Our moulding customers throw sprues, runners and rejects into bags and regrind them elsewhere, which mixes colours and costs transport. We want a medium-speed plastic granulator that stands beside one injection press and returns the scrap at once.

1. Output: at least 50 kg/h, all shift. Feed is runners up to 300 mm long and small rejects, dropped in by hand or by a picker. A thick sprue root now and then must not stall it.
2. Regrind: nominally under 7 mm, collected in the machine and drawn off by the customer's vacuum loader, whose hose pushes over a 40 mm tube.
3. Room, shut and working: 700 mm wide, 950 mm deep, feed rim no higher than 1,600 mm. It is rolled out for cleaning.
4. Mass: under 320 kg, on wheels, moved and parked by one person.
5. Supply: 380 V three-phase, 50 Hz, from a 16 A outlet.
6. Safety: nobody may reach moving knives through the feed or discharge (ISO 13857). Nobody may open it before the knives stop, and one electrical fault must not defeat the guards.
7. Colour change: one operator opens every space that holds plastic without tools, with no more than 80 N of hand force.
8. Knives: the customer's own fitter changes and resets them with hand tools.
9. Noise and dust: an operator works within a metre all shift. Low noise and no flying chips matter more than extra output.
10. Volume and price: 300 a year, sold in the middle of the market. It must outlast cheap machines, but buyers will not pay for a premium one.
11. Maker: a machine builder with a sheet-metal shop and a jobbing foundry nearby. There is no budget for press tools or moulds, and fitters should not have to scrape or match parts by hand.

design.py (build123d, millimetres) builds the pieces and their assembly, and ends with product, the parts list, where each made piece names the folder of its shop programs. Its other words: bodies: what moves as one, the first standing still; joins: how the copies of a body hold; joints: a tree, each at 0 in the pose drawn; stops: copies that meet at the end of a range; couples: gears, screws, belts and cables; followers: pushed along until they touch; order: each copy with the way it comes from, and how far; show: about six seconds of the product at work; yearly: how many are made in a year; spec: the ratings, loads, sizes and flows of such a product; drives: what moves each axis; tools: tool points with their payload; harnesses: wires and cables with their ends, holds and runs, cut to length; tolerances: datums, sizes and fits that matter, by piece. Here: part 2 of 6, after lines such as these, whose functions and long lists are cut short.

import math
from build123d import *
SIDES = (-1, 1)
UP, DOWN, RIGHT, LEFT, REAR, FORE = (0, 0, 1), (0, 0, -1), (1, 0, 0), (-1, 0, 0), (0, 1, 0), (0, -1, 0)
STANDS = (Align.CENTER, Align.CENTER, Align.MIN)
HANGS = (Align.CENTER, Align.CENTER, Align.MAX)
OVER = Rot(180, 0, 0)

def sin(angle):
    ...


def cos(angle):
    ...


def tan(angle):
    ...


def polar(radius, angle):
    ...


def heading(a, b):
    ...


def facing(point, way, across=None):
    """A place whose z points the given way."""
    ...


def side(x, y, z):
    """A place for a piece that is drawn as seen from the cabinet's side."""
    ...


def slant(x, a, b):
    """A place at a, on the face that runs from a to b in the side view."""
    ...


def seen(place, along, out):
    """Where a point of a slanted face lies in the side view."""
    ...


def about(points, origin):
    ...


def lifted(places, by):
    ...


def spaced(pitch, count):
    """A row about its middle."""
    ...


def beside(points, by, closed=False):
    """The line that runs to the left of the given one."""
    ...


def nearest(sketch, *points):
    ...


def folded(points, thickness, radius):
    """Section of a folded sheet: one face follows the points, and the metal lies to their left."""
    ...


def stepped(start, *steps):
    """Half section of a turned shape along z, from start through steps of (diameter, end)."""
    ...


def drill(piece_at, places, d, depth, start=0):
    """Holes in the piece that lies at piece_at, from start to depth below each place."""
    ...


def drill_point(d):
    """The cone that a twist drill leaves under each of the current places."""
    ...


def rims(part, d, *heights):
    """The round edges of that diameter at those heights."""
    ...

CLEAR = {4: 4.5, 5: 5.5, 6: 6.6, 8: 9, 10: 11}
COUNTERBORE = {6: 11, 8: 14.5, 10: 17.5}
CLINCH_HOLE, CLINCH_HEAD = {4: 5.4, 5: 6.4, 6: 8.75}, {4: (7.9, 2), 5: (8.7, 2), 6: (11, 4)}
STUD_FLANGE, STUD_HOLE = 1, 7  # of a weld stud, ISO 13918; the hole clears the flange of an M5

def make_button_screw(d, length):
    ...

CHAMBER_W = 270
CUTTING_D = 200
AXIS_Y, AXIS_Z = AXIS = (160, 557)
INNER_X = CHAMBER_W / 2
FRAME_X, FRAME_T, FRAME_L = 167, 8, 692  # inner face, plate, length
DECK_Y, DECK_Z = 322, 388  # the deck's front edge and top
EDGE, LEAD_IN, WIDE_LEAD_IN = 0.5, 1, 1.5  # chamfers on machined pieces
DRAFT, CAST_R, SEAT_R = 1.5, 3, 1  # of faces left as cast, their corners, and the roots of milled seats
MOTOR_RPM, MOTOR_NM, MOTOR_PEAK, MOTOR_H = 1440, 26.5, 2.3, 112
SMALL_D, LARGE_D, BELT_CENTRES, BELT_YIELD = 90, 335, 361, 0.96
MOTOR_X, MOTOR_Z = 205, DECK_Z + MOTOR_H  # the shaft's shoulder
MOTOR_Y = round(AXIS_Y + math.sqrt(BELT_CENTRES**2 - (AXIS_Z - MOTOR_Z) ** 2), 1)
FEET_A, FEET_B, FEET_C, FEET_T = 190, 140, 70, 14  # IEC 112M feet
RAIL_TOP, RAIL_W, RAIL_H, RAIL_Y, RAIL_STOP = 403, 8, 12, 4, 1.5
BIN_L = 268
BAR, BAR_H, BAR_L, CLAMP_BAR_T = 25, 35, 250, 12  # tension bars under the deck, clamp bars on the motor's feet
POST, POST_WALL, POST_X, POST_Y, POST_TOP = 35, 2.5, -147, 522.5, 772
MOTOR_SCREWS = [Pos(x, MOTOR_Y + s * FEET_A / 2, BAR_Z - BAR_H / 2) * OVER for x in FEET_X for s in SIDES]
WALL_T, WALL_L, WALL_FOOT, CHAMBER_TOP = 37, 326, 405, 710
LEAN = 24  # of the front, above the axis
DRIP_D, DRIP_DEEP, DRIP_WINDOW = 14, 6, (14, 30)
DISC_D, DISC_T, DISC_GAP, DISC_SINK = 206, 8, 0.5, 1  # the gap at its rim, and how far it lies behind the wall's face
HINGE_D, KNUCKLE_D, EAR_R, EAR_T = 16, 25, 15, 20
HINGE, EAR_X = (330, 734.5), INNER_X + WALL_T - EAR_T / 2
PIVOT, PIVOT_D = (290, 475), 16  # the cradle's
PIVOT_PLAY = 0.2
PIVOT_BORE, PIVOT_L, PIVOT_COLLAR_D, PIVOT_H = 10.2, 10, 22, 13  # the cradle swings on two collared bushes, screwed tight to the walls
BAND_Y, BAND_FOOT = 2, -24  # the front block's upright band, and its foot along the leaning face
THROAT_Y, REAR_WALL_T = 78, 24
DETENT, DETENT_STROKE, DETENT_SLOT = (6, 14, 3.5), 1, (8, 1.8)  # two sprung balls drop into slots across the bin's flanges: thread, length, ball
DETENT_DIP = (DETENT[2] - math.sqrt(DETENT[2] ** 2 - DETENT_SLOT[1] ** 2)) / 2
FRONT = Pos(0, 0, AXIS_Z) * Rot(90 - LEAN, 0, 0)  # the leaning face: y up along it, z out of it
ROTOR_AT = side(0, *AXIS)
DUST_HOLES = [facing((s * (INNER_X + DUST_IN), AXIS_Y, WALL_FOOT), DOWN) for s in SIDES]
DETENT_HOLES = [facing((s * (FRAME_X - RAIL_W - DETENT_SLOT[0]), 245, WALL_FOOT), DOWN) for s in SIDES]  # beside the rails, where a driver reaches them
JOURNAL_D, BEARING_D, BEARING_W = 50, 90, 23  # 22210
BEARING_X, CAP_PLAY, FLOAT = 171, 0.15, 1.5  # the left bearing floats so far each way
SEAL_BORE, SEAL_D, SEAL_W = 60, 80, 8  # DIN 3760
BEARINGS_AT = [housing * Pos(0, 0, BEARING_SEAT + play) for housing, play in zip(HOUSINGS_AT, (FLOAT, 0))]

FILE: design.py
# ---------------------------------------------------------------- rotor

SHAFT_D, COLLAR_D, STUB_D = 65, 75, 45
CARRIER_L = INNER_X + DISC_SINK
STACK_X = CARRIER_L + DISC_T  # carriers and discs, clamped between collar and nut
KNIVES, KNIFE_L, KNIFE_W, KNIFE_T = 3, CARRIER_L - 1, 62, 14
KNIFE_SET, KNIFE_WEDGE, KNIFE_SHEAR = 55, 40, 2  # seat from the tangent, bevel, and the edge's slant to the fixed knives
KNIFE_SKEW = KNIFE_W * cos(KNIFE_SET) * tan(KNIFE_SHEAR)  # of the back against the edge, which keeps the ends square to the shaft
EDGE_BAND = 0.02  # plus or minus, on each face that places an edge; the six knives are ground and reground as a set
KNIFE_OVERHANG, KNIFE_SCREW_Y, KNIFE_PITCH, KNIFE_HOLES, KNIFE_SINK, KNIFE_SINK_R = 12, 40, 45, 3, 6, 0.5
GULLET, GULLET_R, CREST = polar(57, -26), 20, polar(66, -64)
HEEL_H, NOSE_H, SEAT_STOCK, KNIFE_TAP = 12, 11, 6, 22
CARRIER_KEY, CARRIER_KEY_IN, CARRIER_KEY_OUT = (18, 11, 110), 7, 4.4  # DIN 6885; depth in shaft and hub
PULLEY_KEY, PULLEY_KEY_IN, PULLEY_KEY_OUT = (14, 9, 40), 5.5, 3.8
TAB_T, ROUND_NUT_D, ROUND_NUT_T = 1.5, 85, 12  # MB13 and KM13, M65 x 2
THREAD_END, SHAFT_END = -158, -202
THREAD_PITCH, RELIEF_D, RELIEF_W = 2, 62, 4.15
TONGUE_W, TONGUE_DEEP = 8, 2.4  # groove for the tab washer's tongue
CLIP_GROOVE, CLIP_T, CLIP_GROOVE_W = 47, 2, 2.15  # DIN 471
PULLEY_X, PULLEY_W = 213, 50
STUB_FROM, STUB_END = PULLEY_X - 2, PULLEY_X + PULLEY_W
COLLAR_END, LEFT_SHOULDER, RIGHT_JOURNAL_END = STACK_X + 12, -BEARING_X - FLOAT, BEARING_X + BEARING_W
JOURNAL_FIT, CARRIER_FIT, SEAL_FIT, STUB_FIT = JOURNAL_D + 0.02, SHAFT_D - 0.01, JOURNAL_D - 0.04, STUB_D - 0.02
UNDERCUT_W, UNDERCUT_DEEP, UNDERCUT_R, UNDERCUT_RAMP = 2.5, 0.3, 0.8, 15  # DIN 509 E, at each ground shoulder
UNDERCUTS = [(JOURNAL_FIT, LEFT_SHOULDER, -1), (SEAL_BORE, THREAD_END, -1), (CARRIER_FIT, STACK_X, -1), (SEAL_BORE, COLLAR_END, 1), (JOURNAL_FIT, BEARING_X, 1), (STUB_FIT, STUB_FROM, 1)]
CENTRE_D, CENTRE_ANGLE = 8, 60  # mouths of the centre holes

STAGGER = 90  # between the carriers' keys: twelve cuts a turn, one at a time
CARRIERS_AT = [ROTOR_AT * Pos(0, 0, s * CARRIER_L / 2) * Rot(0, 0, 90 + s * STAGGER / 2) for s in SIDES]
KNIFE_SEATS = [Rot(0, 0, -k * 360 / KNIVES) * Rot(KNIFE_SHEAR, 0, 0) * facing((CUTTING_D / 2, 0, 0), (*polar(1, KNIFE_SET), 0), DOWN) for k in range(KNIVES)]
KNIVES_AT = [carrier * seat for carrier in CARRIERS_AT for seat in KNIFE_SEATS]
KNIFE_SCREWS = [knife * Pos(x, KNIFE_SCREW_Y, KNIFE_T - KNIFE_SINK) for knife in KNIVES_AT for x in spaced(KNIFE_PITCH, KNIFE_HOLES)]
CARRIER_KEYS_AT = [carrier * facing((SHAFT_D / 2 - CARRIER_KEY_IN, 0, 0), RIGHT, UP) for carrier in CARRIERS_AT]
PULLEY_KEY_AT = Pos(STUB_END - 4 - PULLEY_KEY[2] / 2, AXIS_Y, AXIS_Z + STUB_D / 2 - PULLEY_KEY_IN)
DISCS_AT = [facing((s * CARRIER_L, *AXIS), (s, 0, 0)) for s in SIDES]
TAB_WASHER_AT = facing((-STACK_X, *AXIS), LEFT, UP)
TONGUE_AT = facing((0, SHAFT_D / 2 - TONGUE_DEEP, (THREAD_END - STACK_X) / 2), REAR, UP)  # on the shaft
ROTOR_CLIPS_AT = lifted(BEARINGS_AT, BEARING_W)


def undercut(d, shoulder, way):
    """Radius and z of an undercut's corners: the foot of its ramp lies between the seat and the shoulder's root."""
    floor = d / 2 - UNDERCUT_DEEP
    return [(d / 2, shoulder + way * UNDERCUT_W), (floor, shoulder + way * (UNDERCUT_W - UNDERCUT_DEEP / tan(UNDERCUT_RAMP))), (floor, shoulder)]


def make_rotor_shaft():
    clip = LEFT_SHOULDER - BEARING_W
    with BuildPart() as shaft:
        revolve(stepped(SHAFT_END, (JOURNAL_FIT, clip - CLIP_GROOVE_W), (CLIP_GROOVE, clip), (JOURNAL_FIT, LEFT_SHOULDER), (SEAL_BORE, THREAD_END),
                        (SHAFT_D, -STACK_X), (RELIEF_D, RELIEF_W - STACK_X), (CARRIER_FIT, STACK_X), (COLLAR_D, COLLAR_END),
                        (SEAL_BORE, BEARING_X), (JOURNAL_FIT, RIGHT_JOURNAL_END), (CLIP_GROOVE, RIGHT_JOURNAL_END + CLIP_GROOVE_W), (SEAL_FIT, STUB_FROM), (STUB_FIT, STUB_END)), Axis.Z)
        for d, shoulder, way in UNDERCUTS:
            with BuildSketch(Plane.XZ):
                Polygon(*undercut(d, shoulder, way), (d / 2, shoulder), align=None)
            revolve(axis=Axis.Z, mode=Mode.SUBTRACT)
            fillet(rims(shaft, d - 2 * UNDERCUT_DEEP, shoulder), UNDERCUT_R)
        chamfer(rims(shaft, COLLAR_D, STACK_X, COLLAR_END), EDGE)
        chamfer(rims(shaft, JOURNAL_D, SHAFT_END, STUB_FROM) + rims(shaft, STUB_D, STUB_END), LEAD_IN)
        chamfer(rims(shaft, SHAFT_D, THREAD_END) + rims(shaft, SEAL_BORE, LEFT_SHOULDER, BEARING_X), WIDE_LEAD_IN)
        for place, (wide, high, length) in zip([*CARRIER_KEYS_AT, PULLEY_KEY_AT], (CARRIER_KEY, CARRIER_KEY, PULLEY_KEY)):
            with BuildSketch(Plane(ROTOR_AT.inverse() * place)):
                SlotOverall(length, wide)
            extrude(amount=high, mode=Mode.SUBTRACT)
        with BuildSketch(Plane(TONGUE_AT)):
            SlotCenterToCenter(-STACK_X - THREAD_END, TONGUE_W)
        extrude(amount=TONGUE_W, mode=Mode.SUBTRACT)
        with Locations(facing((0, 0, SHAFT_END), DOWN), (0, 0, STUB_END)):
            Cone(0, CENTRE_D / 2, CENTRE_D / 2 / tan(CENTRE_ANGLE / 2), align=HANGS, mode=Mode.SUBTRACT)
    return shaft.part


def carrier_casting(length):
    """Three lobes, drafted from the middle, with stock on their seats and heels."""
    lobe = [(KNIFE_W - SEAT_STOCK - 1, HEEL_H), (KNIFE_W - 2 * SEAT_STOCK - 1, SEAT_STOCK), (KNIFE_OVERHANG, SEAT_STOCK), (KNIFE_OVERHANG, -NOSE_H)]  # from the knife's edge
    corners = [*[(KNIFE_SEATS[0] * Pos(0, *p)).position for p in lobe], Vector(GULLET), Vector(CREST)]
    outline = [tuple(p.rotate(Axis.Z, -k * 360 / KNIVES))[:2] for k in range(KNIVES) for p in corners]
    with BuildPart() as casting:
        with BuildSketch() as section:
            Polygon(*outline[::-1], align=None)
            for k, radius in enumerate((CAST_R, CAST_R, CAST_R, 2 * CAST_R, GULLET_R, GULLET_R)):
                fillet(nearest(section, *outline[k :: len(corners)]), radius)
        extrude(amount=length / 2, taper=DRAFT)
        mirror(about=Plane.XY)
    return casting.part


def make_knife_carrier():
    with BuildPart() as carrier:
        add(carrier_casting(CARRIER_L))
        for seat in KNIFE_SEATS:
            with BuildSketch(Plane(seat * side(0, 0, 0))) as room:
                Rectangle(KNIFE_W, KNIFE_T, align=Align.MIN)
                fillet(nearest(room, (KNIFE_W, 0)), SEAT_R)
            extrude(amount=CARRIER_L, both=True, mode=Mode.SUBTRACT)
        Hole(SHAFT_D / 2)
        chamfer(rims(carrier, SHAFT_D, -CARRIER_L / 2, CARRIER_L / 2), LEAD_IN)
        Box(SHAFT_D / 2 + CARRIER_KEY_OUT, CARRIER_KEY[0], CARRIER_L, align=(Align.MIN, Align.CENTER, Align.CENTER), mode=Mode.SUBTRACT)
        drill(CARRIERS_AT[0], KNIFE_SCREWS, 10, KNIFE_T - KNIFE_SINK + KNIFE_TAP)
    return carrier.part


def knife_outline(wide=KNIFE_W):
    return [(-KNIFE_L / 2, 0), (KNIFE_L / 2, 0), (KNIFE_SKEW + KNIFE_L / 2, wide), (KNIFE_SKEW - KNIFE_L / 2, wide)]


def make_rotor_knife():
    with BuildPart() as knife:
        with BuildSketch(Plane.YZ) as section:
            Polygon((0, 0), (KNIFE_W, 0), (KNIFE_W, KNIFE_T), (KNIFE_T / tan(KNIFE_WEDGE), KNIFE_T), align=None)
            chamfer(section.vertices().group_by(Axis.X)[-1], WIDE_LEAD_IN)
        extrude(amount=KNIFE_L, both=True)
        with BuildSketch():
            Polygon(*knife_outline(), align=None)
        extrude(amount=KNIFE_T, mode=Mode.INTERSECT)
        with Locations((0, KNIFE_SCREW_Y, KNIFE_T)):
            with GridLocations(KNIFE_PITCH, 0, KNIFE_HOLES, 1):
                CounterBoreHole(CLEAR[10] / 2, COUNTERBORE[10] / 2, KNIFE_SINK)
        fillet(rims(knife, COUNTERBORE[10], KNIFE_T - KNIFE_SINK), KNIFE_SINK_R)
    return knife.part


def make_end_disc():
    with BuildPart() as disc:
        Cylinder(DISC_D / 2, DISC_T, align=STANDS)
        Hole(SHAFT_D / 2)
        chamfer(rims(disc, SHAFT_D, 0, DISC_T), LEAD_IN)
        chamfer(rims(disc, DISC_D, 0, DISC_T), EDGE)
    return disc.part


def make_round_nut():
    with BuildPart() as nut:
        Cylinder(ROUND_NUT_D / 2, ROUND_NUT_T, align=STANDS)
        chamfer(rims(nut, ROUND_NUT_D, 0), 3)
        Hole(SHAFT_D / 2)
        with PolarLocations(ROUND_NUT_D / 2, 4):
            Box(6, 7, ROUND_NUT_T, align=STANDS, mode=Mode.SUBTRACT)
    return nut.part


def make_tab_washer():
    """One tab is bent into the nut once that is tight"""
    with BuildPart() as washer:
        with BuildSketch():
            Circle(ROUND_NUT_D / 2 - 3)
            with PolarLocations(ROUND_NUT_D / 2 - 1, 17):
                Rectangle(9, 7)
            Circle(SHAFT_D / 2 + 0.1, mode=Mode.SUBTRACT)
            with Locations((SHAFT_D / 2, 0)):
                Rectangle(4.4, 7)
        extrude(amount=TAB_T)
    return washer.part


# ---------------------------------------------------------------- belt drive

BELTS, GROOVE_PITCH, GROOVE_W, GROOVE_OVER, GROOVE_DEEP = 3, 15, 11, 2.75, 13.75  # SPA, ISO 4183
BELT_H = 10
LARGE_GROOVE, SMALL_GROOVE = 38, 34  # degrees between the flanks
HUB_D, HUB_BACK, WEB_T, RIM_BORE, WEB_R, WEB_DRAFT = 125, 5, 16, 284, 6, 5  # the hub stands back from the cap's screws
LARGE_BUSH, SMALL_BUSH = (85.7, 44.5, 82.6), (47.6, 25.4, 44.4)  # taper bushes 2517 and 1210: large end, length, circle of the half holes
LARGE_GRUB, SMALL_GRUB = (IN / 2, IN / 12, IN), (3 * IN / 8, IN / 16, 5 * IN / 8)  # their BSW screws: diameter, pitch, length
BUSH_TAPER, BUSH_SLIT, BUSH_KEYWAY, BUSH_JACK = 4, 1.5, 130, 90  # keyway and jacking hole in degrees from the first screw
BUSH_GRIP, SMALL_RECESS_D = 0.03, 56  # how far a bush is drawn in on its shaft; the recess behind the small one
MOTOR_D, MOTOR_L, MOTOR_TOP, MOTOR_BOX = 220, 320, 164, 112
MOTOR_SHAFT_D, MOTOR_SHAFT_L, MOTOR_NECK_D, MOTOR_KEY, MOTOR_KEY_OUT = 28, 60, 35, 8, 3.3
FINS_FROM, COWL_L, COWL_SCREW_IN = -31, 88, 10
EYE_BACK, EYE_BOSS_D, EYE_BOSS_H, EYE_L = 195, 24, MOTOR_D / 2 + 2, 13  # the motor's lifting eye
ENTRY = (-100, MOTOR_BOX / 2, 133)  # the terminal box's cable entry
LID_T, BOX_WALL, BOX_DEEP, LID_PITCH, BOARD = 8, 4, 42, MOTOR_BOX - 16, (64, 36, 26)

MOTOR_AT = side(MOTOR_X, MOTOR_Y, MOTOR_Z)
FLYWHEEL_AT, SMALL_PULLEY_AT = [side(PULLEY_X, *centre) * Rot(0, 0, 90 - BUSH_KEYWAY) for centre in (AXIS, (MOTOR_Y, MOTOR_Z))]  # keyways up
LARGE_BUSH_AT, SMALL_BUSH_AT = lifted([FLYWHEEL_AT, SMALL_PULLEY_AT], PULLEY_W)
LARGE_BUSH_SCREWS = [LARGE_BUSH_AT * Pos(s * LARGE_BUSH[2] / 2, 0) for s in SIDES]
SMALL_BUSH_SCREWS = [SMALL_BUSH_AT * Pos(s * SMALL_BUSH[2] / 2, 0) for s in SIDES]
GROOVES_Z = [PULLEY_W / 2 + z for z in spaced(GROOVE_PITCH, BELTS)]
BELTS_AT = [side(PULLEY_X + z, *AXIS) * Rot(0, 0, heading(AXIS, (MOTOR_Y, MOTOR_Z))) for z in GROOVES_Z]
MOTOR_LID_AT = Pos(MOTOR_X + ENTRY[0], MOTOR_Y, MOTOR_Z + MOTOR_TOP - LID_T)
MOTOR_LID_SCREWS = [MOTOR_LID_AT * Pos(u * LID_PITCH / 2, v * LID_PITCH / 2, LID_T / 2) for u in SIDES for v in SIDES]
MOTOR_GLAND_AT = facing((MOTOR_X + ENTRY[0], MOTOR_Y + ENTRY[1], MOTOR_Z + ENTRY[2]), REAR)
EYE_AT = Pos(MOTOR_X - EYE_BACK, MOTOR_Y, MOTOR_Z + EYE_BOSS_H)


def wedge(datum_d, angle, deep):
    """Corners of an SPA section on a pulley of that datum diameter."""
    half = [(datum_d / 2 + h, GROOVE_W / 2 + h * tan(angle / 2)) for h in (GROOVE_OVER, GROOVE_OVER - deep)]
    return [*half, *[(r, -w) for r, w in half[::-1]]]


def grooves(datum_d, angle):
    with BuildSketch(Plane.XZ) as section:
        with Locations(*[(0, z) for z in GROOVES_Z]):
            Polygon(*wedge(datum_d, angle, GROOVE_DEEP), align=None)
    return section.sketch


def flywheel_hollows():
    """Section of what is cast hollow on both sides of the web."""
    deep = (PULLEY_W - WEB_T) / 2
    with BuildSketch(Plane.XZ) as hollows:
        for face, floor in ((0, deep), (PULLEY_W, PULLEY_W - deep)):
            low = [(RIM_BORE / 2 - deep * tan(WEB_DRAFT), floor), (HUB_D / 2 + deep * tan(WEB_DRAFT), floor)]
            Polygon((HUB_D / 2, face), (RIM_BORE / 2, face), *low, align=None)
            fillet(nearest(hollows, *low), WEB_R)
    return hollows.sketch


def narrowed(bush, deep):
    """Diameter of the bush's cone so far from its large end."""
    return bush[0] - 2 * deep * tan(BUSH_TAPER)


def half_holes(bush, grub, screws_deep, jack_deep):
    """On the joint of bush and hub. The screws run in the hub's threads and push on the floors in the bush; in the jacking hole it is the other way round."""
    for turn, deep in ((0, screws_deep), (180, screws_deep), (BUSH_JACK, jack_deep)):
        with Locations(polar(bush[2] / 2, turn)):
            Cylinder(grub[0] / 2, deep, align=HANGS, mode=Mode.SUBTRACT)


def bore_for(bush, grub):
    with Locations((0, 0, PULLEY_W)):
        Cone(narrowed(bush, PULLEY_W) / 2, bush[0] / 2, PULLEY_W, align=HANGS, mode=Mode.SUBTRACT)
        half_holes(bush, grub, PULLEY_W, grub[2])
        with Locations((*polar(bush[2] / 2, BUSH_JACK), -grub[2])):
            drill_point(grub[0])


def make_taper_bush(bush, grub, bore, key_w, key_out):
    large, length, _ = bush
    with BuildPart() as cone:
        Cone(narrowed(bush, length) / 2, large / 2, length, align=HANGS)
        Hole((bore - BUSH_GRIP) / 2)
        with Locations(Rot(0, 0, BUSH_KEYWAY)):
            Box(bore / 2 + key_out, key_w, length, align=(Align.MIN, Align.CENTER, Align.MAX), mode=Mode.SUBTRACT)
            Box(large, BUSH_SLIT, length, align=(Align.MAX, Align.CENTER, Align.MAX), mode=Mode.SUBTRACT)
        half_holes(bush, grub, grub[2], length)
    return cone.part


def make_flywheel_pulley():
    with BuildPart() as pulley:
        Cylinder(LARGE_D / 2 + GROOVE_OVER, PULLEY_W, align=STANDS)
        chamfer(pulley.edges().filter_by(GeomType.CIRCLE), EDGE)
        revolve(flywheel_hollows(), Axis.Z, mode=Mode.SUBTRACT)
        Cylinder(HUB_D / 2 + WEB_R, HUB_BACK, align=STANDS, mode=Mode.SUBTRACT)
        revolve(grooves(LARGE_D, LARGE_GROOVE), Axis.Z, mode=Mode.SUBTRACT)
        bore_for(LARGE_BUSH, LARGE_GRUB)
    return pulley.part


def make_motor_pulley():
    with BuildPart() as pulley:
        Cylinder(SMALL_D / 2 + GROOVE_OVER, PULLEY_W, align=STANDS)
        Cylinder(SMALL_RECESS_D / 2, PULLEY_W - SMALL_BUSH[1], align=STANDS, mode=Mode.SUBTRACT)
        chamfer(rims(pulley, SMALL_D + 2 * GROOVE_OVER, 0, PULLEY_W) + rims(pulley, SMALL_RECESS_D, 0), EDGE)
        revolve(grooves(SMALL_D, SMALL_GROOVE), Axis.Z, mode=Mode.SUBTRACT)
        bore_for(SMALL_BUSH, SMALL_GRUB)
    return pulley.part


def make_v_belt():
    centres = math.dist(AXIS, (MOTOR_Y, MOTOR_Z))
    leave = math.degrees(math.acos((LARGE_D - SMALL_D) / 2 / centres))
    (u0, v0), (u1, v1) = polar(LARGE_D / 2, leave), polar(SMALL_D / 2, leave)
    with BuildPart() as belt:
        with BuildLine() as datum:
            Line((u0, v0), (centres + u1, v1))
            ThreePointArc((centres + u1, v1), (centres + SMALL_D / 2, 0), (centres + u1, -v1))
            Line((centres + u1, -v1), (u0, -v0))
            ThreePointArc((u0, -v0), (-LARGE_D / 2, 0), (u0, v0))
        with BuildSketch(Plane.XZ.rotated((0, 0, leave))):
            Polygon(*wedge(LARGE_D, LARGE_GROOVE, BELT_H), align=None)
        sweep(path=datum.wire())
    return belt.part


def make_motor_housing():
    back, foot_l, foot_w, mouth = COWL_L - MOTOR_L, FEET_B + 36, 54, Plane(MOTOR_AT.inverse() * MOTOR_LID_AT)
    with BuildPart() as housing:
        revolve(stepped(back, (MOTOR_D - 26, FINS_FROM - 26), (MOTOR_D - 9, FINS_FROM), (MOTOR_D - 18, FINS_FROM + 20), (88, -1)), Axis.Z)
        with BuildSketch(Plane.XY.offset(back)):
            with PolarLocations(MOTOR_D / 2 - 11, 36):
                Rectangle(22, 4)
        extrude(amount=FINS_FROM - back)  # cooling fins
        with BuildSketch(Plane.XY.offset(-FEET_C - FEET_B / 2)):  # feet
            with Locations((FEET_A / 2 + 17, -MOTOR_H)):
                Rectangle(foot_w, FEET_T, align=(Align.MAX, Align.MIN))
            with Locations((FEET_A / 2 + 17 - foot_w, -MOTOR_H)):
                Rectangle(17, 57, align=Align.MIN)
            mirror(about=Plane.YZ)
        extrude(amount=foot_l / 2, both=True)
        drill(MOTOR_AT, MOTOR_SCREWS, 12, BAR_H + FRAME_T + FEET_T)
        with BuildSketch(mouth):  # terminal box
            RectangleRounded(MOTOR_BOX, MOTOR_BOX, 8)
        extrude(amount=-80)
        with BuildSketch(mouth):
            Rectangle(MOTOR_BOX - 2 * BOX_WALL, MOTOR_BOX - 2 * BOX_WALL)
            with GridLocations(MOTOR_BOX, MOTOR_BOX, 2, 2):
                RectangleRounded(30, 30, 7, mode=Mode.SUBTRACT)
        extrude(amount=-BOX_DEEP, mode=Mode.SUBTRACT)
        with Locations(mouth.offset(-BOX_DEEP)):
            Box(*BOARD, align=(Align.CENTER, Align.MAX, Align.MIN))  # terminal board
        with Locations(MOTOR_AT.inverse() * EYE_AT):
            Cylinder(EYE_BOSS_D / 2, 20, align=HANGS)
            Hole(4, EYE_L + 3)  # M8
        drill(MOTOR_AT, MOTOR_LID_SCREWS, 5, 20)
        drill(MOTOR_AT, [MOTOR_GLAND_AT], GLAND_D, 12)
        revolve(stepped(back, (MOTOR_NECK_D + 0.2, -194), (98, -81), (MOTOR_NECK_D + 0.2, 0)), Axis.Z, mode=Mode.SUBTRACT)
    return housing.part


def make_motor_box_lid():
    with BuildPart() as lid:
        with BuildSketch():
            RectangleRounded(MOTOR_BOX + 4, MOTOR_BOX + 4, 10)
        extrude(amount=LID_T)
        with Locations((0, 0, LID_T)):
            with GridLocations(LID_PITCH, LID_PITCH, 2, 2):
                CounterBoreHole(CLEAR[5] / 2, 5, LID_T / 2)
    return lid.part


def make_motor_cowl():
    mesh = [(u * 12, v * 12) for u in range(-7, 8) for v in range(-7, 8) if 2 < math.hypot(u, v) < 7]
    with BuildPart() as cowl:
        Cylinder(MOTOR_D / 2, COWL_L, align=STANDS)
        fillet(rims(cowl, MOTOR_D, 0), 20)
        offset(amount=-2, openings=cowl.faces().sort_by(Axis.Z)[-1])
        with Locations(*mesh):
            Box(8, 8, 6, mode=Mode.SUBTRACT)  # air grille
        add([Rot(0, 0, turn) * side(MOTOR_D / 2 - 0.2, 0, COWL_L - COWL_SCREW_IN) * make_button_screw(5, 6) for turn in (90, 210, 330)])
    return cowl.part


def make_motor_shaft():
    with BuildPart() as shaft:
        revolve(stepped(24 - MOTOR_L, (44, 60 - MOTOR_L), (MOTOR_NECK_D, -191), (97, -84), (MOTOR_NECK_D, 0), (MOTOR_SHAFT_D, MOTOR_SHAFT_L)), Axis.Z)
        chamfer(rims(shaft, MOTOR_SHAFT_D, MOTOR_SHAFT_L), 1.4)
        with Locations((0, MOTOR_SHAFT_D / 2, MOTOR_SHAFT_L / 2)):
            Box(MOTOR_KEY, 6, 50)
        with Locations((0, 0, MOTOR_SHAFT_L)):
            Hole(5, 26)  # DIN 332 centre, M10
        with Locations((0, 0, 42 - MOTOR_L)):
            with PolarLocations(48, 7):
                Box(62, 3, 34)  # fan
    return shaft.part


# ---------------------------------------------------------------- screen, cradle and locks

SCREEN_R, SCREEN_T, SCREEN_W = 104, 3, CHAMBER_W - 2
SCREEN_FROM, SCREEN_HOOKED, SCREEN_TO = 182, 185, 330  # degrees round the axis, from the rear over the top
SCREEN_HOLE, SCREEN_PITCH, SCREEN_ROWS, SCREEN_COLUMNS, SCREEN_FIRST = 6, 10, 29, 11, 12.5
CRADLE_W, CRADLE_FOOT, CRADLE_T, CHEEK_T = CHAMBER_W - 2, 425, 6, 8
CHEEK_TOP, CHEEK_HEEL, CHEEK_BOSS_R = 514, 503, 20
CRADLE_BACK_Y, CRADLE_BACK_FOOT, CRADLE_BACK_TOP = BIN_L + 1, 414, 506  # it laps the bin's back
HORN_FOOT, HORN_Y, HORN_TOP = 34, 45, 552  # the knives drag the screen up under a hook on each horn
HORNS_X, HORN_NOTCH = spaced((CRADLE_W - CHEEK_T) / 2, 3), CHEEK_T + 2  # between the horns the screen runs on to the fixed knife
LEDGE_IN, LEDGE_OUT, LEDGE_NOSE_W = -26, 34, 150
GUSSET_X, GUSSET_FOOT, GUSSET_OUT = 64, 455, 24
LEDGE_PAD_D, LEDGE_PAD_T = 36, 3
PAD_SLOT = 7  # the pad lies on the knob, and its arc takes it 5.4 across the screw before the thread comes free
LEDGE_SLOT = 1  # the pocket above it leaves the screw as much room, and locates the free screw by its keeper nut
LOCK_BLOCK, LOCK_BLOCK_X, LOCK_BLOCK_TOP, LOCK_BLOCK_SINK = 40, -8, 694, 9
LOCK_BLOCK_L = (LOCK_BLOCK_TOP - AXIS_Z) / cos(LEAN)
LOWER_STUD_OUT, UPPER_STUD_Y = 14.5, 27
STUD_D, STUD_PITCH, STUD_TURNS = 10, 0.75, 26  # the switch trips within three turns, and the rotor runs down during the rest
STUD_TAP, STUD_LEAD_D, STUD_LEAD = 23, 12, 5  # the upper thread begins below a lead-in
KNOB_D, KNOB_H = 52, 34
KNOB_BORE_L, KNOB_PIN, KNOB_PIN_Z, STUD_THREAD = 18, (4, 22), 9, 34
KEEPER_H, KEEPER_PLAY, NUT_POCKET_D, NUT_POCKET_DEEP = 5, 0.3, 22, 7.4  # a thin nut keeps each screw on the hopper or cradle
FLANGE_T = 12  # of the hopper
HOPPER_FOOT = CHAMBER_TOP + FLANGE_T
STUD_L = HOPPER_FOOT - LOCK_BLOCK_TOP + STUD_LEAD + STUD_TURNS * STUD_PITCH
KNOB_TRAVELS = (STUD_TURNS * STUD_PITCH + KEEPER_PLAY, CRADLE_T - BAND_FOOT - KEEPER_PLAY - KEEPER_H)

LEDGE_AT = FRONT * facing((0, BAND_FOOT, 0), FORE)  # y out from the chamber, z down through the ledge
LEDGE_UNDER = AXIS_Z + (BAND_FOOT - CRADLE_T) / cos(LEAN)  # where its underside crosses the front
CRADLE_FRONT_H = LEDGE_UNDER - CRADLE_T * tan(LEAN) - CRADLE_FOOT
CHEEKS_AT = [side(s * (CRADLE_W - CHEEK_T) / 2, *AXIS) for s in SIDES]
LEDGE_RING_AT, LEDGE_PAD_AT = [LEDGE_AT * Pos(0, LOWER_STUD_OUT, z) for z in (-LEDGE_PAD_T, CRADLE_T)]
LOCK_BLOCK_AT = FRONT * Pos(LOCK_BLOCK_X, 0, 0)
STUDS_AT = [Pos(0, UPPER_STUD_Y, LOCK_BLOCK_TOP - STUD_LEAD), FRONT * facing((0, 0, LOWER_STUD_OUT), FORE)]  # where the block's threads begin
KNOBS_AT = [Pos(0, UPPER_STUD_Y, HOPPER_FOOT), LEDGE_PAD_AT * Pos(0, 0, LEDGE_PAD_T)]
KNOB_PIN_AT = side(0, 0, KNOB_PIN_Z)  # in knob and screw
STUD_NUTS = [stud * Pos(0, 0, lead + KEEPER_PLAY) for stud, lead in zip(STUDS_AT, (STUD_LEAD, 0))]
LOCK_BLOCK_SCREWS = [FRONT * Pos(2 * LOCK_BLOCK_X, along, LOCK_BLOCK - LOCK_BLOCK_SINK) for along in (34, 96)]

# The cradle drops until its cheeks lie on the deck's front edge.
CRADLE_SWING = heading(PIVOT, (DECK_Y, DECK_Z)) + 90 + math.degrees(math.acos((PIVOT[1] - CRADLE_FOOT) / math.dist(PIVOT, (DECK_Y, DECK_Z))))


def make_screen():
    step = math.degrees(SCREEN_PITCH * sin(60) / (SCREEN_R + SCREEN_T / 2))
    first = (SCREEN_FROM + SCREEN_TO - (SCREEN_ROWS - 1) * step) / 2
    holes = [Rot(0, 0, first + row * step) * side(SCREEN_R, 0, s * (SCREEN_FIRST + (column + row % 2 / 2) * SCREEN_PITCH))
             for row in range(SCREEN_ROWS) for column in range(SCREEN_COLUMNS) for s in SIDES]
    with BuildPart() as screen:
        with BuildSketch(Plane.XZ.rotated((0, 0, SCREEN_FROM))):
            with Locations((SCREEN_R + SCREEN_T / 2, 0)):
                Rectangle(SCREEN_T, SCREEN_W)
        revolve(axis=Axis.Z, revolution_arc=SCREEN_TO - SCREEN_FROM)
        with Locations(*holes):
            Hole(SCREEN_HOLE / 2, 2 * SCREEN_T)
        with Locations(*[Pos(0, 0, x) * Rot(0, 0, SCREEN_HOOKED) for x in HORNS_X]):
            Box(2 * SCREEN_R, SCREEN_R, HORN_NOTCH, align=(Align.MIN, Align.MAX, Align.CENTER), mode=Mode.SUBTRACT)
    return screen.part


def saddle(rear):
    """Outline of a plate that backs the screen, as far as rear."""
    corners = [(CRADLE_T, CRADLE_FOOT), (rear, CRADLE_FOOT), (rear, CHEEK_HEEL), (AXIS_Y, CHEEK_HEEL), (AXIS_Y, HORN_TOP), (HORN_Y, HORN_TOP), (HORN_FOOT, CHEEK_TOP), (CRADLE_T, CHEEK_TOP)]
    with BuildSketch() as bed:
        Circle(SCREEN_R + SCREEN_T)
        Rectangle(2 * SCREEN_R, SCREEN_R, SCREEN_HOOKED, align=(Align.MIN, Align.MAX), mode=Mode.SUBTRACT)
        Circle(SCREEN_R)
    with BuildSketch() as plate:
        Polygon(*about(corners, AXIS), align=None)
        fillet(nearest(plate, *about(corners[5:7], AXIS)), 4)
        add(bed.sketch, mode=Mode.SUBTRACT)
    return plate.sketch


def make_cradle_cheek():
    with BuildPart() as cheek:
        with BuildSketch() as outline:
            add(saddle(PIVOT[0] + CHEEK_BOSS_R))
            fillet(outline.vertices().group_by(Axis.X)[-1], CHEEK_BOSS_R)
            with Locations(*about([PIVOT], AXIS)):
                Circle((PIVOT_D + PIVOT_PLAY) / 2, mode=Mode.SUBTRACT)
        extrude(amount=CHEEK_T / 2, both=True)
    return cheek.part


def make_cradle_rib():
    with BuildPart() as rib:
        extrude(saddle(CRADLE_BACK_Y), CHEEK_T / 2, both=True)
    return rib.part


def make_cradle_front():
    with BuildPart() as plate:
        Box(CRADLE_W, CRADLE_FRONT_H, CRADLE_T, align=(Align.CENTER, Align.MIN, Align.MIN))
    return plate.part


def make_cradle_back():
    with BuildPart() as plate:
        Box(CRADLE_W - 2 * CHEEK_T, CRADLE_BACK_TOP - CRADLE_BACK_FOOT, CRADLE_T, align=(Align.CENTER, Align.MIN, Align.MIN))
    return plate.part


def make_cradle_ledge():
    half = [(CRADLE_W / 2, LEDGE_IN), (CRADLE_W / 2, -6), (LEDGE_NOSE_W / 2, LEDGE_OUT)]
    with BuildPart() as ledge:
        with BuildSketch() as outline:
            Polygon(*half, *[(-u, v) for u, v in half[::-1]], align=None)
            fillet(outline.vertices().group_by(Axis.Y)[-1], 20)
            with Locations((0, LOWER_STUD_OUT + LEDGE_SLOT / 2)):
                SlotCenterToCenter(LEDGE_SLOT, NUT_POCKET_D, rotation=90, mode=Mode.SUBTRACT)
        extrude(amount=CRADLE_T)
    return ledge.part


def ledge_washer(slot, wide):
    with BuildPart() as pad:
        with BuildSketch():
            Circle(LEDGE_PAD_D / 2)
            with Locations((0, slot / 2)):
                SlotCenterToCenter(slot, wide, rotation=90, mode=Mode.SUBTRACT)
        extrude(amount=LEDGE_PAD_T)
    return pad.part


def make_ledge_pad():
    return ledge_washer(PAD_SLOT, CLEAR[10])


def make_ledge_ring():
    return ledge_washer(LEDGE_SLOT, NUT_POCKET_D)


def make_cradle_gusset():
    with BuildPart() as gusset:
        with BuildSketch():
            Polygon(*about([(0, GUSSET_FOOT), (0, LEDGE_UNDER), seen(FRONT, BAND_FOOT - CRADLE_T, GUSSET_OUT), (-3, GUSSET_FOOT)], (0, GUSSET_FOOT)), align=None)
        extrude(amount=CRADLE_T / 2, both=True)
    return gusset.part


def make_lock_block():
    with BuildPart() as block:
        with BuildSketch(Plane.YZ):  # square bar, its top sawn level
            Polygon((0, 0), (LOCK_BLOCK_L, 0), (LOCK_BLOCK_L - LOCK_BLOCK * tan(LEAN), LOCK_BLOCK), (0, LOCK_BLOCK), align=None)
        extrude(amount=LOCK_BLOCK / 2, both=True)
        drill(LOCK_BLOCK_AT, STUDS_AT, STUD_D, STUD_TAP)
        drill(LOCK_BLOCK_AT, STUDS_AT[:1], STUD_LEAD_D, 0, -STUD_LEAD)
        with Locations(LOCK_BLOCK_AT.inverse() * STUDS_AT[0]):
            drill_point(STUD_LEAD_D)
        drill(LOCK_BLOCK_AT, LOCK_BLOCK_SCREWS, CLEAR[8], LOCK_BLOCK)
        drill(LOCK_BLOCK_AT, LOCK_BLOCK_SCREWS, COUNTERBORE[8], 0, -LOCK_BLOCK)
    return block.part


def make_lock_screw():
    with BuildPart() as screw:
        revolve(stepped(-STUD_L, (STUD_D, KNOB_BORE_L)), Axis.Z)
        chamfer(rims(screw, STUD_D, -STUD_L, KNOB_BORE_L), EDGE)
        with Locations(KNOB_PIN_AT):
            Hole(KNOB_PIN[0] / 2)
    return screw.part


def make_pivot_bush():
    with BuildPart() as bush:
        revolve(stepped(0, (PIVOT_D, PIVOT_L), (PIVOT_COLLAR_D, PIVOT_H)), Axis.Z)
        chamfer(rims(bush, PIVOT_D, 0) + rims(bush, PIVOT_COLLAR_D, PIVOT_L), EDGE)
        Hole(PIVOT_BORE / 2)
    return bush.part


def star_grip(d, high):
    with BuildPart() as knob:
        with BuildSketch(Plane.XY.offset(0.6 * high)) as star:
            Circle(d / 2)
            with PolarLocations(0.56 * d, 6):
                Circle(0.18 * d, mode=Mode.SUBTRACT)
            fillet(star.vertices(), 0.06 * d)
        extrude(amount=high)
        with Locations((0, 0, high)):
            Sphere(2 * d, align=HANGS, mode=Mode.INTERSECT)
        fillet(knob.faces().filter_by(GeomType.SPHERE).edges().filter_by(lambda edge: edge.distance_to((0, 0, high)) > 1), 0.03 * d)
        Cylinder(0.23 * d, 0.6 * high, align=STANDS)
    return knob.part


def make_star_knob():
    with BuildPart() as knob:
        add(star_grip(KNOB_D, KNOB_H))
        Hole(STUD_D / 2, KNOB_BORE_L)
        with Locations(KNOB_PIN_AT):
            Hole(KNOB_PIN[0] / 2)
    return knob.part


def make_clamp_knob():
    with BuildPart() as knob:
        add(star_grip(CLAMP_KNOB_D, CLAMP_KNOB_H))
        Cylinder(3, CLAMP_STUD, align=HANGS)
    return knob.part


# Interlock switches, bought: y along the plunger from the head's face, z through the case
SWITCH_L, SWITCH_H, SWITCH_T, SWITCH_COVER, SWITCH_SPOUT = 54, 30, 22, 10, 13
SWITCH_X, PLUNGER_X, PLUNGER_D, PLUNGER_OUT, PLUNGER_PRESSED, PLUNGER_STROKE = 59, -13, 7, 27, 2, 6
SWITCH_HOLES = [(s * 12.7, 7 - SWITCH_H) for s in SIDES]
UPPER_SWITCH_Y = (CHAMBER_TOP - PLUNGER_D / 2 - AXIS_Z - SWITCH_T / 2 * sin(LEAN)) / cos(LEAN) + PLUNGER_D / 2 - PLUNGER_OUT
LOWER_SWITCH_Y = BAND_FOOT + PLUNGER_OUT
SWITCHES_AT = [FRONT * Pos(SWITCH_X, UPPER_SWITCH_Y, SWITCH_T / 2), FRONT * Pos(SWITCH_X, LOWER_SWITCH_Y, SWITCH_T / 2) * OVER]
PLUNGERS_AT = [switch * facing((PLUNGER_X, 0, 0), REAR) for switch in SWITCHES_AT]
SPOUTS_AT = [switch * side(SWITCH_L / 2 + SWITCH_SPOUT, -SWITCH_H - SWITCH_COVER / 2, 0) for switch in SWITCHES_AT]
TERMINAL_COVER_SCREWS = [switch * facing((0, 3 - SWITCH_H - SWITCH_COVER, 0), FORE) for switch in SWITCHES_AT]
SWITCH_SCREWS = [FRONT * Pos(SWITCH_X + u, y + way * v, SWITCH_T) for y, way in ((UPPER_SWITCH_Y, 1), (LOWER_SWITCH_Y, -1)) for u, v in SWITCH_HOLES]


def make_switch_case():
    with BuildPart() as case:
        Box(SWITCH_L, SWITCH_H, SWITCH_T, align=(Align.CENTER, Align.MAX, Align.CENTER))
        chamfer(case.edges().group_by(Axis.Y)[-1], 2.5)
        with Locations(*SWITCH_HOLES):
            Hole(CLEAR[4] / 2)
        head = facing((PLUNGER_X, 0, 0), REAR)
        with BuildSketch(Plane(head).offset(2)):
            RegularPolygon(8, 6, major_radius=False)  # panel nuts
        extrude(amount=7)
        with Locations(head):
            Cylinder(6, 16, align=STANDS)
            Hole(PLUNGER_D / 2 + 0.05, 16)
        drill(SWITCHES_AT[0], TERMINAL_COVER_SCREWS[:1], 4, 18)
    return case.part


def make_switch_cover():
    with BuildPart() as cover:
        with Locations((0, -SWITCH_H - SWITCH_COVER / 2)):
            Box(SWITCH_L, SWITCH_COVER, SWITCH_T - 1)
        fillet(cover.edges().group_by(Axis.Y)[0], 3)
        with Locations(side(0, -SWITCH_H - SWITCH_COVER / 2, 0)):
            Cylinder(4.8, SWITCH_L / 2 + SWITCH_SPOUT, align=STANDS)
        with Locations(facing((0, -SWITCH_H - SWITCH_COVER, 0), FORE)):
            CounterBoreHole(CLEAR[4] / 2, 4.2, 3)
    return cover.part


# ---------------------------------------------------------------- suction bin

BIN_T, BIN_BEND, BIN_W, BIN_FLOOR_W, BIN_FLANGE_W = 1, 1.5, CHAMBER_W - 2, 50, 2 * FRAME_X - 2
BIN_TOP, BIN_KNEE, BIN_FLOOR, BIN_PULL = 426, 384, 199, 400
BIN_FACE = -4  # the front laps the cradle's, which sinks behind it for the whole of its screw's thread
BIN_BACK_TOP = 420  # clear of the sinking cheeks
BIN_BROW, BIN_NOSE, BIN_FLOOR_Y = (BIN_FACE, 358), (-53, 309), (52, 120)
BIN_SEAM, BIN_LAND = 0.2, 3
BIN_FRONT_T = 2  # it takes a hand's weight on the tube
TUBE_D, TUBE_WALL, TUBE_L, TUBE_OUT = 40, 1.5, 270, 120  # takes a 40 mm suction hose
COLLAR_OUTSIDE, COLLAR_BORE, COLLAR_L, COLLAR_FROM_NOSE = 45, 40.4, 56, 30

CLAMP_Z, CLAMP_STUD, CLAMP_FLAT, CLAMP_SEAT = 44, 20, 21.6, 12
CLAMP_KNOB_D, CLAMP_KNOB_H = 27, 16

BIN_AT = Pos(0, 0, RAIL_TOP)
BIN_FRONT = about([(BIN_FACE, BIN_TOP), BIN_BROW, BIN_NOSE, (BIN_FLOOR_Y[0], BIN_FLOOR)], (0, RAIL_TOP))
BIN_BACK = about([(BIN_FLOOR_Y[1], BIN_FLOOR), (BIN_L, BIN_KNEE), (BIN_L, BIN_BACK_TOP)], (0, RAIL_TOP))
BIN_HALF = about([(BIN_FLOOR_W / 2, BIN_FLOOR), (BIN_W / 2, BIN_KNEE)], (0, RAIL_TOP))
COLLAR_AT = slant(0, BIN_NOSE, BIN_BROW) * Pos(0, COLLAR_FROM_NOSE, 0)
TUBE_AT = COLLAR_AT * Pos(0, 0, TUBE_OUT - TUBE_L)
CLAMP_AT = COLLAR_AT * side(TUBE_D / 2 + CLAMP_STUD, 0, CLAMP_Z)
CLAMP_NUT_AT = COLLAR_AT * side(CLAMP_FLAT, 0, CLAMP_Z)
DETENTS_AT = lifted(DETENT_HOLES, WALL_FOOT - RAIL_TOP - BIN_T - DETENT_STROKE + DETENT_DIP)
TUBE_SINKS = (seen(TUBE_AT, -TUBE_D / 2, 0)[1] - BIN_FLOOR - BIN_T) / cos(heading(BIN_NOSE, BIN_BROW))  # until it meets the floor


def both_sides(half):
    return [*[(-u, v) for u, v in half[::-1]], *half]


def make_bin_shell():
    """Floor, sides and flanges in one; its edges are square to the sheet."""
    (floor_x, floor_z), (_, knee_z) = BIN_HALF
    slope, front, back = heading(*BIN_HALF), beside(BIN_FRONT, BIN_FRONT_T + BIN_SEAM), beside(BIN_BACK, BIN_T + BIN_SEAM)
    front[-1] = (front[-1][0] + (back[0][1] - front[-1][1]) / tan(heading(*front[-2:])), back[0][1])  # on down to the floor
    with BuildPart() as shell:
        with BuildSketch(Plane((floor_x, 0, floor_z), REAR, (sin(slope), 0, -cos(slope)))):
            Polygon(*[(min(y, BIN_L - BIN_T - BIN_BEND), (z - floor_z - cos(slope) * BIN_T / 2) / sin(slope)) for y, z in front + back], align=None)
        extrude(amount=2 * BIN_T, both=True)
        mirror(about=Plane.YZ)
        for rise, relief in ((-BIN_BEND, BIN_BEND), (BIN_LAND, 0)):
            with Locations((0, BIN_FACE + BIN_FRONT_T, knee_z + rise)):
                Box(BIN_FLANGE_W, BIN_L - BIN_FACE - BIN_FRONT_T - BIN_T - relief, BIN_TOP - BIN_KNEE, align=(Align.CENTER, Align.MIN, Align.MIN))
        with Locations((0, front[-1][0], floor_z)):
            Box(BIN_FLOOR_W + 2 * BIN_LAND, back[0][0] - front[-1][0], BIN_LAND, align=(Align.CENTER, Align.MIN, Align.CENTER))
        extrude(Plane.XZ * folded(both_sides([*BIN_HALF, (BIN_W / 2, 0), (BIN_FLANGE_W / 2, 0)]), BIN_T, BIN_BEND), BIN_L, both=True, mode=Mode.INTERSECT)
        with BuildSketch():
            with Locations(*[tuple(hole.position)[:2] for hole in DETENT_HOLES]):
                SlotOverall(*DETENT_SLOT)
            with Locations(*[tuple(hole.position)[:2] for hole in DUST_HOLES]):
                RectangleRounded(*DRIP_WINDOW, 4)
        extrude(amount=BIN_T, mode=Mode.SUBTRACT)
    return shell.part


def bin_end(line, thickness, bend):
    """An end of the bin. It narrows with the shell, but runs straight through its bends."""
    (floor_x, floor_z), (knee_x, knee_z) = BIN_HALF
    with BuildPart() as end:
        for a, b in zip(line, line[1:]):
            first, last = [min(knee_x, floor_x + (z - floor_z) / tan(heading(*BIN_HALF))) for _, z in (a, b)]
            knee = [(knee_x, a[1] - knee_z)] if a[1] > knee_z > b[1] else []
            with BuildSketch(Plane(slant(0, a, b))):
                Polygon(*both_sides([*[(first, s * BIN_LAND) for s in SIDES], *knee, *[(last, math.dist(a, b) + s * BIN_LAND) for s in SIDES]]), align=None)
            extrude(amount=bend + thickness, both=True)
        extrude(Plane.YZ * folded(line, thickness, bend), BIN_W, both=True, mode=Mode.INTERSECT)
    return end.part


def make_bin_front():
    with BuildPart() as front:
        add(bin_end(BIN_FRONT, BIN_FRONT_T, BIN_FRONT_T))
        drill(BIN_AT, [COLLAR_AT], COLLAR_BORE + 0.6, 2 * BIN_FRONT_T, -BIN_FRONT_T)
    return front.part


def make_bin_back():
    return bin_end(BIN_BACK, BIN_T, BIN_BEND)


def make_tube_collar():
    with BuildPart() as collar:
        Cylinder(COLLAR_OUTSIDE / 2, COLLAR_L, align=STANDS)
        Hole(COLLAR_BORE / 2)
        chamfer(collar.edges().group_by(Axis.Z)[-1], EDGE)
        drill(COLLAR_AT, [CLAMP_AT], CLEAR[6], CLAMP_STUD + 2)
        drill(COLLAR_AT, [CLAMP_NUT_AT], CLAMP_SEAT, 0, -2)  # seat for the welded nut
    return collar.part


def make_suction_tube():
    with BuildPart() as tube:
        Cylinder(TUBE_D / 2, TUBE_L, align=STANDS)
        Hole(TUBE_D / 2 - TUBE_WALL)
        chamfer(tube.edges().filter_by(GeomType.CIRCLE), EDGE)
    return tube.part


# ---------------------------------------------------------------- hopper and funnel

HOPPER_W, HOPPER_T, HOPPER_TOP = 300, 2, 1516
ROOF_FRAME_T, ROOF_SEAM = 6, 168  # round the mouth the roof is thick enough to be tapped for the funnel
EAVES, CEILING = HOPPER_TOP - ROOF_FRAME_T, HOPPER_TOP - HOPPER_T
TOE, THROAT, NOSE = (76, HOPPER_FOOT), (76, 1278), (-54, 1412)
HEEL, KNEE = (305, HOPPER_FOOT), (422, 933)
FLANGE_W, FLANGE_FRONT, FLANGE_CORNER, FLANGE_SIDE_END = 340, 10, 48, 308
BAFFLE_T, BAFFLE_TOP, BAFFLE_L, BAFFLE_SLOPE = 1.5, 1490, 400, 35  # so high that the way from the first slot to the knives exceeds 850 (ISO 13857)
BAFFLE_LIP, BAFFLE_LIP_SLOPE = 95, 60  # a runner up to 350 long tips over the fold before its nose meets the hopper's back
APRON_H = 42
BUFFER_D, BUFFER_H, BUFFER_X, BUFFER_UP, BUFFER_STUD_L = 40, 25, -126, 215, 10  # on the rear slope, over the rest
BUFFER_PAD, BUFFER_PAD_T = 46, 3
KNUCKLE_L, PIN_GROOVE_W, PIN_END = 50, 7, INNER_X + WALL_T + 1
FUNNEL_T, FUNNEL_Y, FUNNEL_H, FUNNEL_NECK, FUNNEL_FLARE, FUNNEL_LIP = 1.5, 57, 78, 20, 53, 15
NECK_W, NECK_L, FUNNEL_SCREW_OUT, FUNNEL_SCREW_PITCH = 270, 188, 9, 132
CURTAIN_T, CURTAIN_W, CURTAIN_H, CURTAIN_SLIT, CURTAIN_FLAPS = 3, 264, 175, 130, 5
STRIP_T, STRIP_H, CURTAIN_PITCH, CURTAIN_HOLES = 3, 14, 83, 4
HANDLE_L, HANDLE_PITCH, HANDLE_H, HANDLE_W, HANDLE_FOOT = 136, 117, 41, 24, 8
RATING_PLATE, FOIL_T, RIVET_D, RIVET_IN = (95, 60), 0.5, 3, 6

HOPPER_AT = side(0, *TOE)
HOPPER_FRONT = about([(NOSE[0], EAVES), NOSE, THROAT, TOE], TOE)
HOPPER_BACK = about([HEEL, KNEE, (KNEE[0], CEILING)], TOE)
FLANGE_AT = Pos(0, 0, CHAMBER_TOP)
ROOF_FRAME_AT = Pos(0, FUNNEL_Y, EAVES)
HOPPER_SIDES_AT = {s: side(s * (HOPPER_W - HOPPER_T) / 2, *TOE) for s in SIDES}
BAFFLE_AT = side(0, NOSE[0] + HOPPER_T, BAFFLE_TOP)
APRON_AT = facing((0, FUNNEL_Y + NECK_L / 2, EAVES), FORE)
BUFFER_PAD_AT = slant(BUFFER_X, HEEL, KNEE) * Pos(0, BUFFER_UP, 0) * OVER
BUFFER_AT = BUFFER_PAD_AT * Pos(0, 0, BUFFER_PAD_T)
KNUCKLES_AT = [facing((s * (INNER_X + WALL_T - EAR_T - 1), *HINGE), (-s, 0, 0)) for s in SIDES]
FUNNEL_AT = Pos(0, FUNNEL_Y, HOPPER_TOP)
LONG_PANELS_AT = [FUNNEL_AT * Rot(0, 0, turn) * Pos(0, NECK_L / 2 - FUNNEL_T) for turn in (180, 0)]  # on the neck's inner face, y outward
SHORT_PANELS_AT = [FUNNEL_AT * Rot(0, 0, turn) * Pos(0, NECK_W / 2 - FUNNEL_T) for turn in (90, -90)]
FUNNEL_SCREWS = [panel * Pos(x, FUNNEL_T + FUNNEL_SCREW_OUT, FUNNEL_T)
                 for panels, row in ((LONG_PANELS_AT, [0]), (SHORT_PANELS_AT, [s * FUNNEL_SCREW_PITCH / 2 for s in SIDES])) for panel in panels for x in row]
CURTAIN_AT = LONG_PANELS_AT[1] * facing((0, 0, 11.5), FORE)
CURTAIN_SCREWS = [CURTAIN_AT * Pos(x, 0, CURTAIN_T + STRIP_T) for x in spaced(CURTAIN_PITCH, CURTAIN_HOLES)]
CURTAIN_NUTS = [place * OVER for place in lifted(CURTAIN_SCREWS, -STRIP_T - CURTAIN_T - FUNNEL_T)]
HANDLE_AT = slant(0, THROAT, NOSE) * Pos(0, math.dist(THROAT, NOSE) - 17, 0)
HANDLE_SCREWS = [HANDLE_AT * Pos(s * HANDLE_PITCH / 2, 0, HANDLE_FOOT) for s in SIDES]
HANDLE_NUTS = [place * OVER for place in lifted(HANDLE_SCREWS, -HANDLE_FOOT - HOPPER_T)]
RATING_PLATE_AT = facing((-HOPPER_W / 2, 198, 1466), LEFT)
RIVETS = [RATING_PLATE_AT * Pos(u * (RATING_PLATE[0] / 2 - RIVET_IN), v * (RATING_PLATE[1] / 2 - RIVET_IN), FOIL_T) for u in SIDES for v in SIDES]

# The hopper tips back until its buffer lies on the rest's strap.
REST_EDGE = (POST_Y - POST / 2, POST_TOP)
HINGE_OFF_BUFFER = math.dist(HEEL, HINGE) * sin(heading(HEEL, KNEE) - heading(HEEL, HINGE)) - BUFFER_PAD_T - BUFFER_H
HOPPER_SWING = heading(HEEL, KNEE) - heading(HINGE, REST_EDGE) + math.degrees(math.asin(HINGE_OFF_BUFFER / math.dist(HINGE, REST_EDGE)))


def make_hopper_flange():
    half = [(FLANGE_W / 2 - FLANGE_CORNER, FLANGE_FRONT), (FLANGE_W / 2, FLANGE_FRONT + FLANGE_CORNER), (FLANGE_W / 2, FLANGE_SIDE_END),
            (HOPPER_W / 2, FLANGE_SIDE_END), (HOPPER_W / 2, HINGE[0] + 3)]
    with BuildPart() as flange:
        with BuildSketch() as outline:
            Polygon(*both_sides(half), align=None)
            fillet(outline.vertices(), 4)
            with Locations((0, THROAT_Y)):
                RectangleRounded(CHAMBER_W, WALL_L - REAR_WALL_T - THROAT_Y, 5, align=(Align.CENTER, Align.MIN), mode=Mode.SUBTRACT)
            with Locations((0, UPPER_STUD_Y)):
                Circle(STUD_LEAD_D / 2, mode=Mode.SUBTRACT)
        extrude(amount=FLANGE_T)
        with Locations(facing((0, UPPER_STUD_Y, NUT_POCKET_DEEP), DOWN)):
            Cylinder(NUT_POCKET_D / 2, NUT_POCKET_DEEP, align=STANDS, mode=Mode.SUBTRACT)
            drill_point(NUT_POCKET_D)
    return flange.part


def make_right_hopper_side():
    with BuildPart() as plate:
        with BuildSketch() as outline:
            Polygon(*HOPPER_FRONT, *HOPPER_BACK, *about([(ROOF_SEAM, CEILING), (ROOF_SEAM, EAVES)], TOE), align=None)
            fillet(nearest(outline, HOPPER_FRONT[1], HOPPER_BACK[1]), 2 * HOPPER_T)
            fillet(nearest(outline, HOPPER_FRONT[2]), HOPPER_T)
        extrude(amount=HOPPER_T / 2, both=True)
    return plate.part


def make_left_hopper_side():
    with BuildPart() as plate:
        add(make_right_hopper_side())
        drill(HOPPER_SIDES_AT[-1], RIVETS, RIVET_D + 0.2, FOIL_T + HOPPER_T)
    return plate.part


def make_hopper_front():
    with BuildPart() as plate:
        extrude(folded(HOPPER_FRONT, HOPPER_T, HOPPER_T), HOPPER_W / 2 - HOPPER_T, both=True)
        drill(HOPPER_AT, HANDLE_NUTS, CLINCH_HOLE[6], 2 * HOPPER_T, -HOPPER_T)
    return plate.part


def make_hopper_back():
    with BuildPart() as plate:
        extrude(folded(HOPPER_BACK, HOPPER_T, HOPPER_T), HOPPER_W / 2 - HOPPER_T, both=True)
    return plate.part


def make_hopper_baffle():
    fold, lip = polar(BAFFLE_L, -BAFFLE_SLOPE), polar(BAFFLE_LIP, -BAFFLE_LIP_SLOPE)
    with BuildPart() as plate:
        extrude(folded([(0, 0), fold, (fold[0] + lip[0], fold[1] + lip[1])], BAFFLE_T, BAFFLE_T), HOPPER_W / 2 - HOPPER_T, both=True)
    return plate.part


def make_hopper_apron():
    with BuildPart() as plate:
        Box(HOPPER_W - 2 * HOPPER_T, APRON_H, BAFFLE_T, align=(Align.CENTER, Align.MAX, Align.MIN))
    return plate.part


def make_roof_frame():
    with BuildPart() as frame:
        with BuildSketch():
            with Locations((0, NOSE[0] - FUNNEL_Y)):
                Rectangle(HOPPER_W, ROOF_SEAM - NOSE[0], align=(Align.CENTER, Align.MIN))
            Rectangle(NECK_W - 2 * FUNNEL_T, NECK_L - 2 * FUNNEL_T, mode=Mode.SUBTRACT)
        extrude(amount=ROOF_FRAME_T)
        drill(ROOF_FRAME_AT, FUNNEL_SCREWS, 6, FUNNEL_T + ROOF_FRAME_T)
    return frame.part


def make_hopper_roof():
    with BuildPart() as roof:
        Box(HOPPER_W, KNEE[0] - ROOF_SEAM, HOPPER_T, align=(Align.CENTER, Align.MIN, Align.MIN))
    return roof.part


def make_buffer_pad():
    with BuildPart() as pad:
        with BuildSketch():
            RectangleRounded(BUFFER_PAD, BUFFER_PAD, 4)
        extrude(amount=BUFFER_PAD_T)
    return pad.part


def make_buffer():
    with BuildPart() as buffer:
        Cylinder(BUFFER_D / 2, BUFFER_H, align=STANDS)
        fillet(rims(buffer, BUFFER_D, BUFFER_H), 2)
        revolve(stepped(0, (10, STUD_FLANGE + 0.2), (8, BUFFER_STUD_L + 1)), Axis.Z, mode=Mode.SUBTRACT)  # M8
    return buffer.part


def make_hinge_knuckle():
    with BuildPart() as knuckle:
        Cylinder(KNUCKLE_D / 2, KNUCKLE_L, align=STANDS)
        Hole((HINGE_D + PIVOT_PLAY) / 2)
        chamfer(knuckle.edges().filter_by(GeomType.CIRCLE), EDGE)
    return knuckle.part
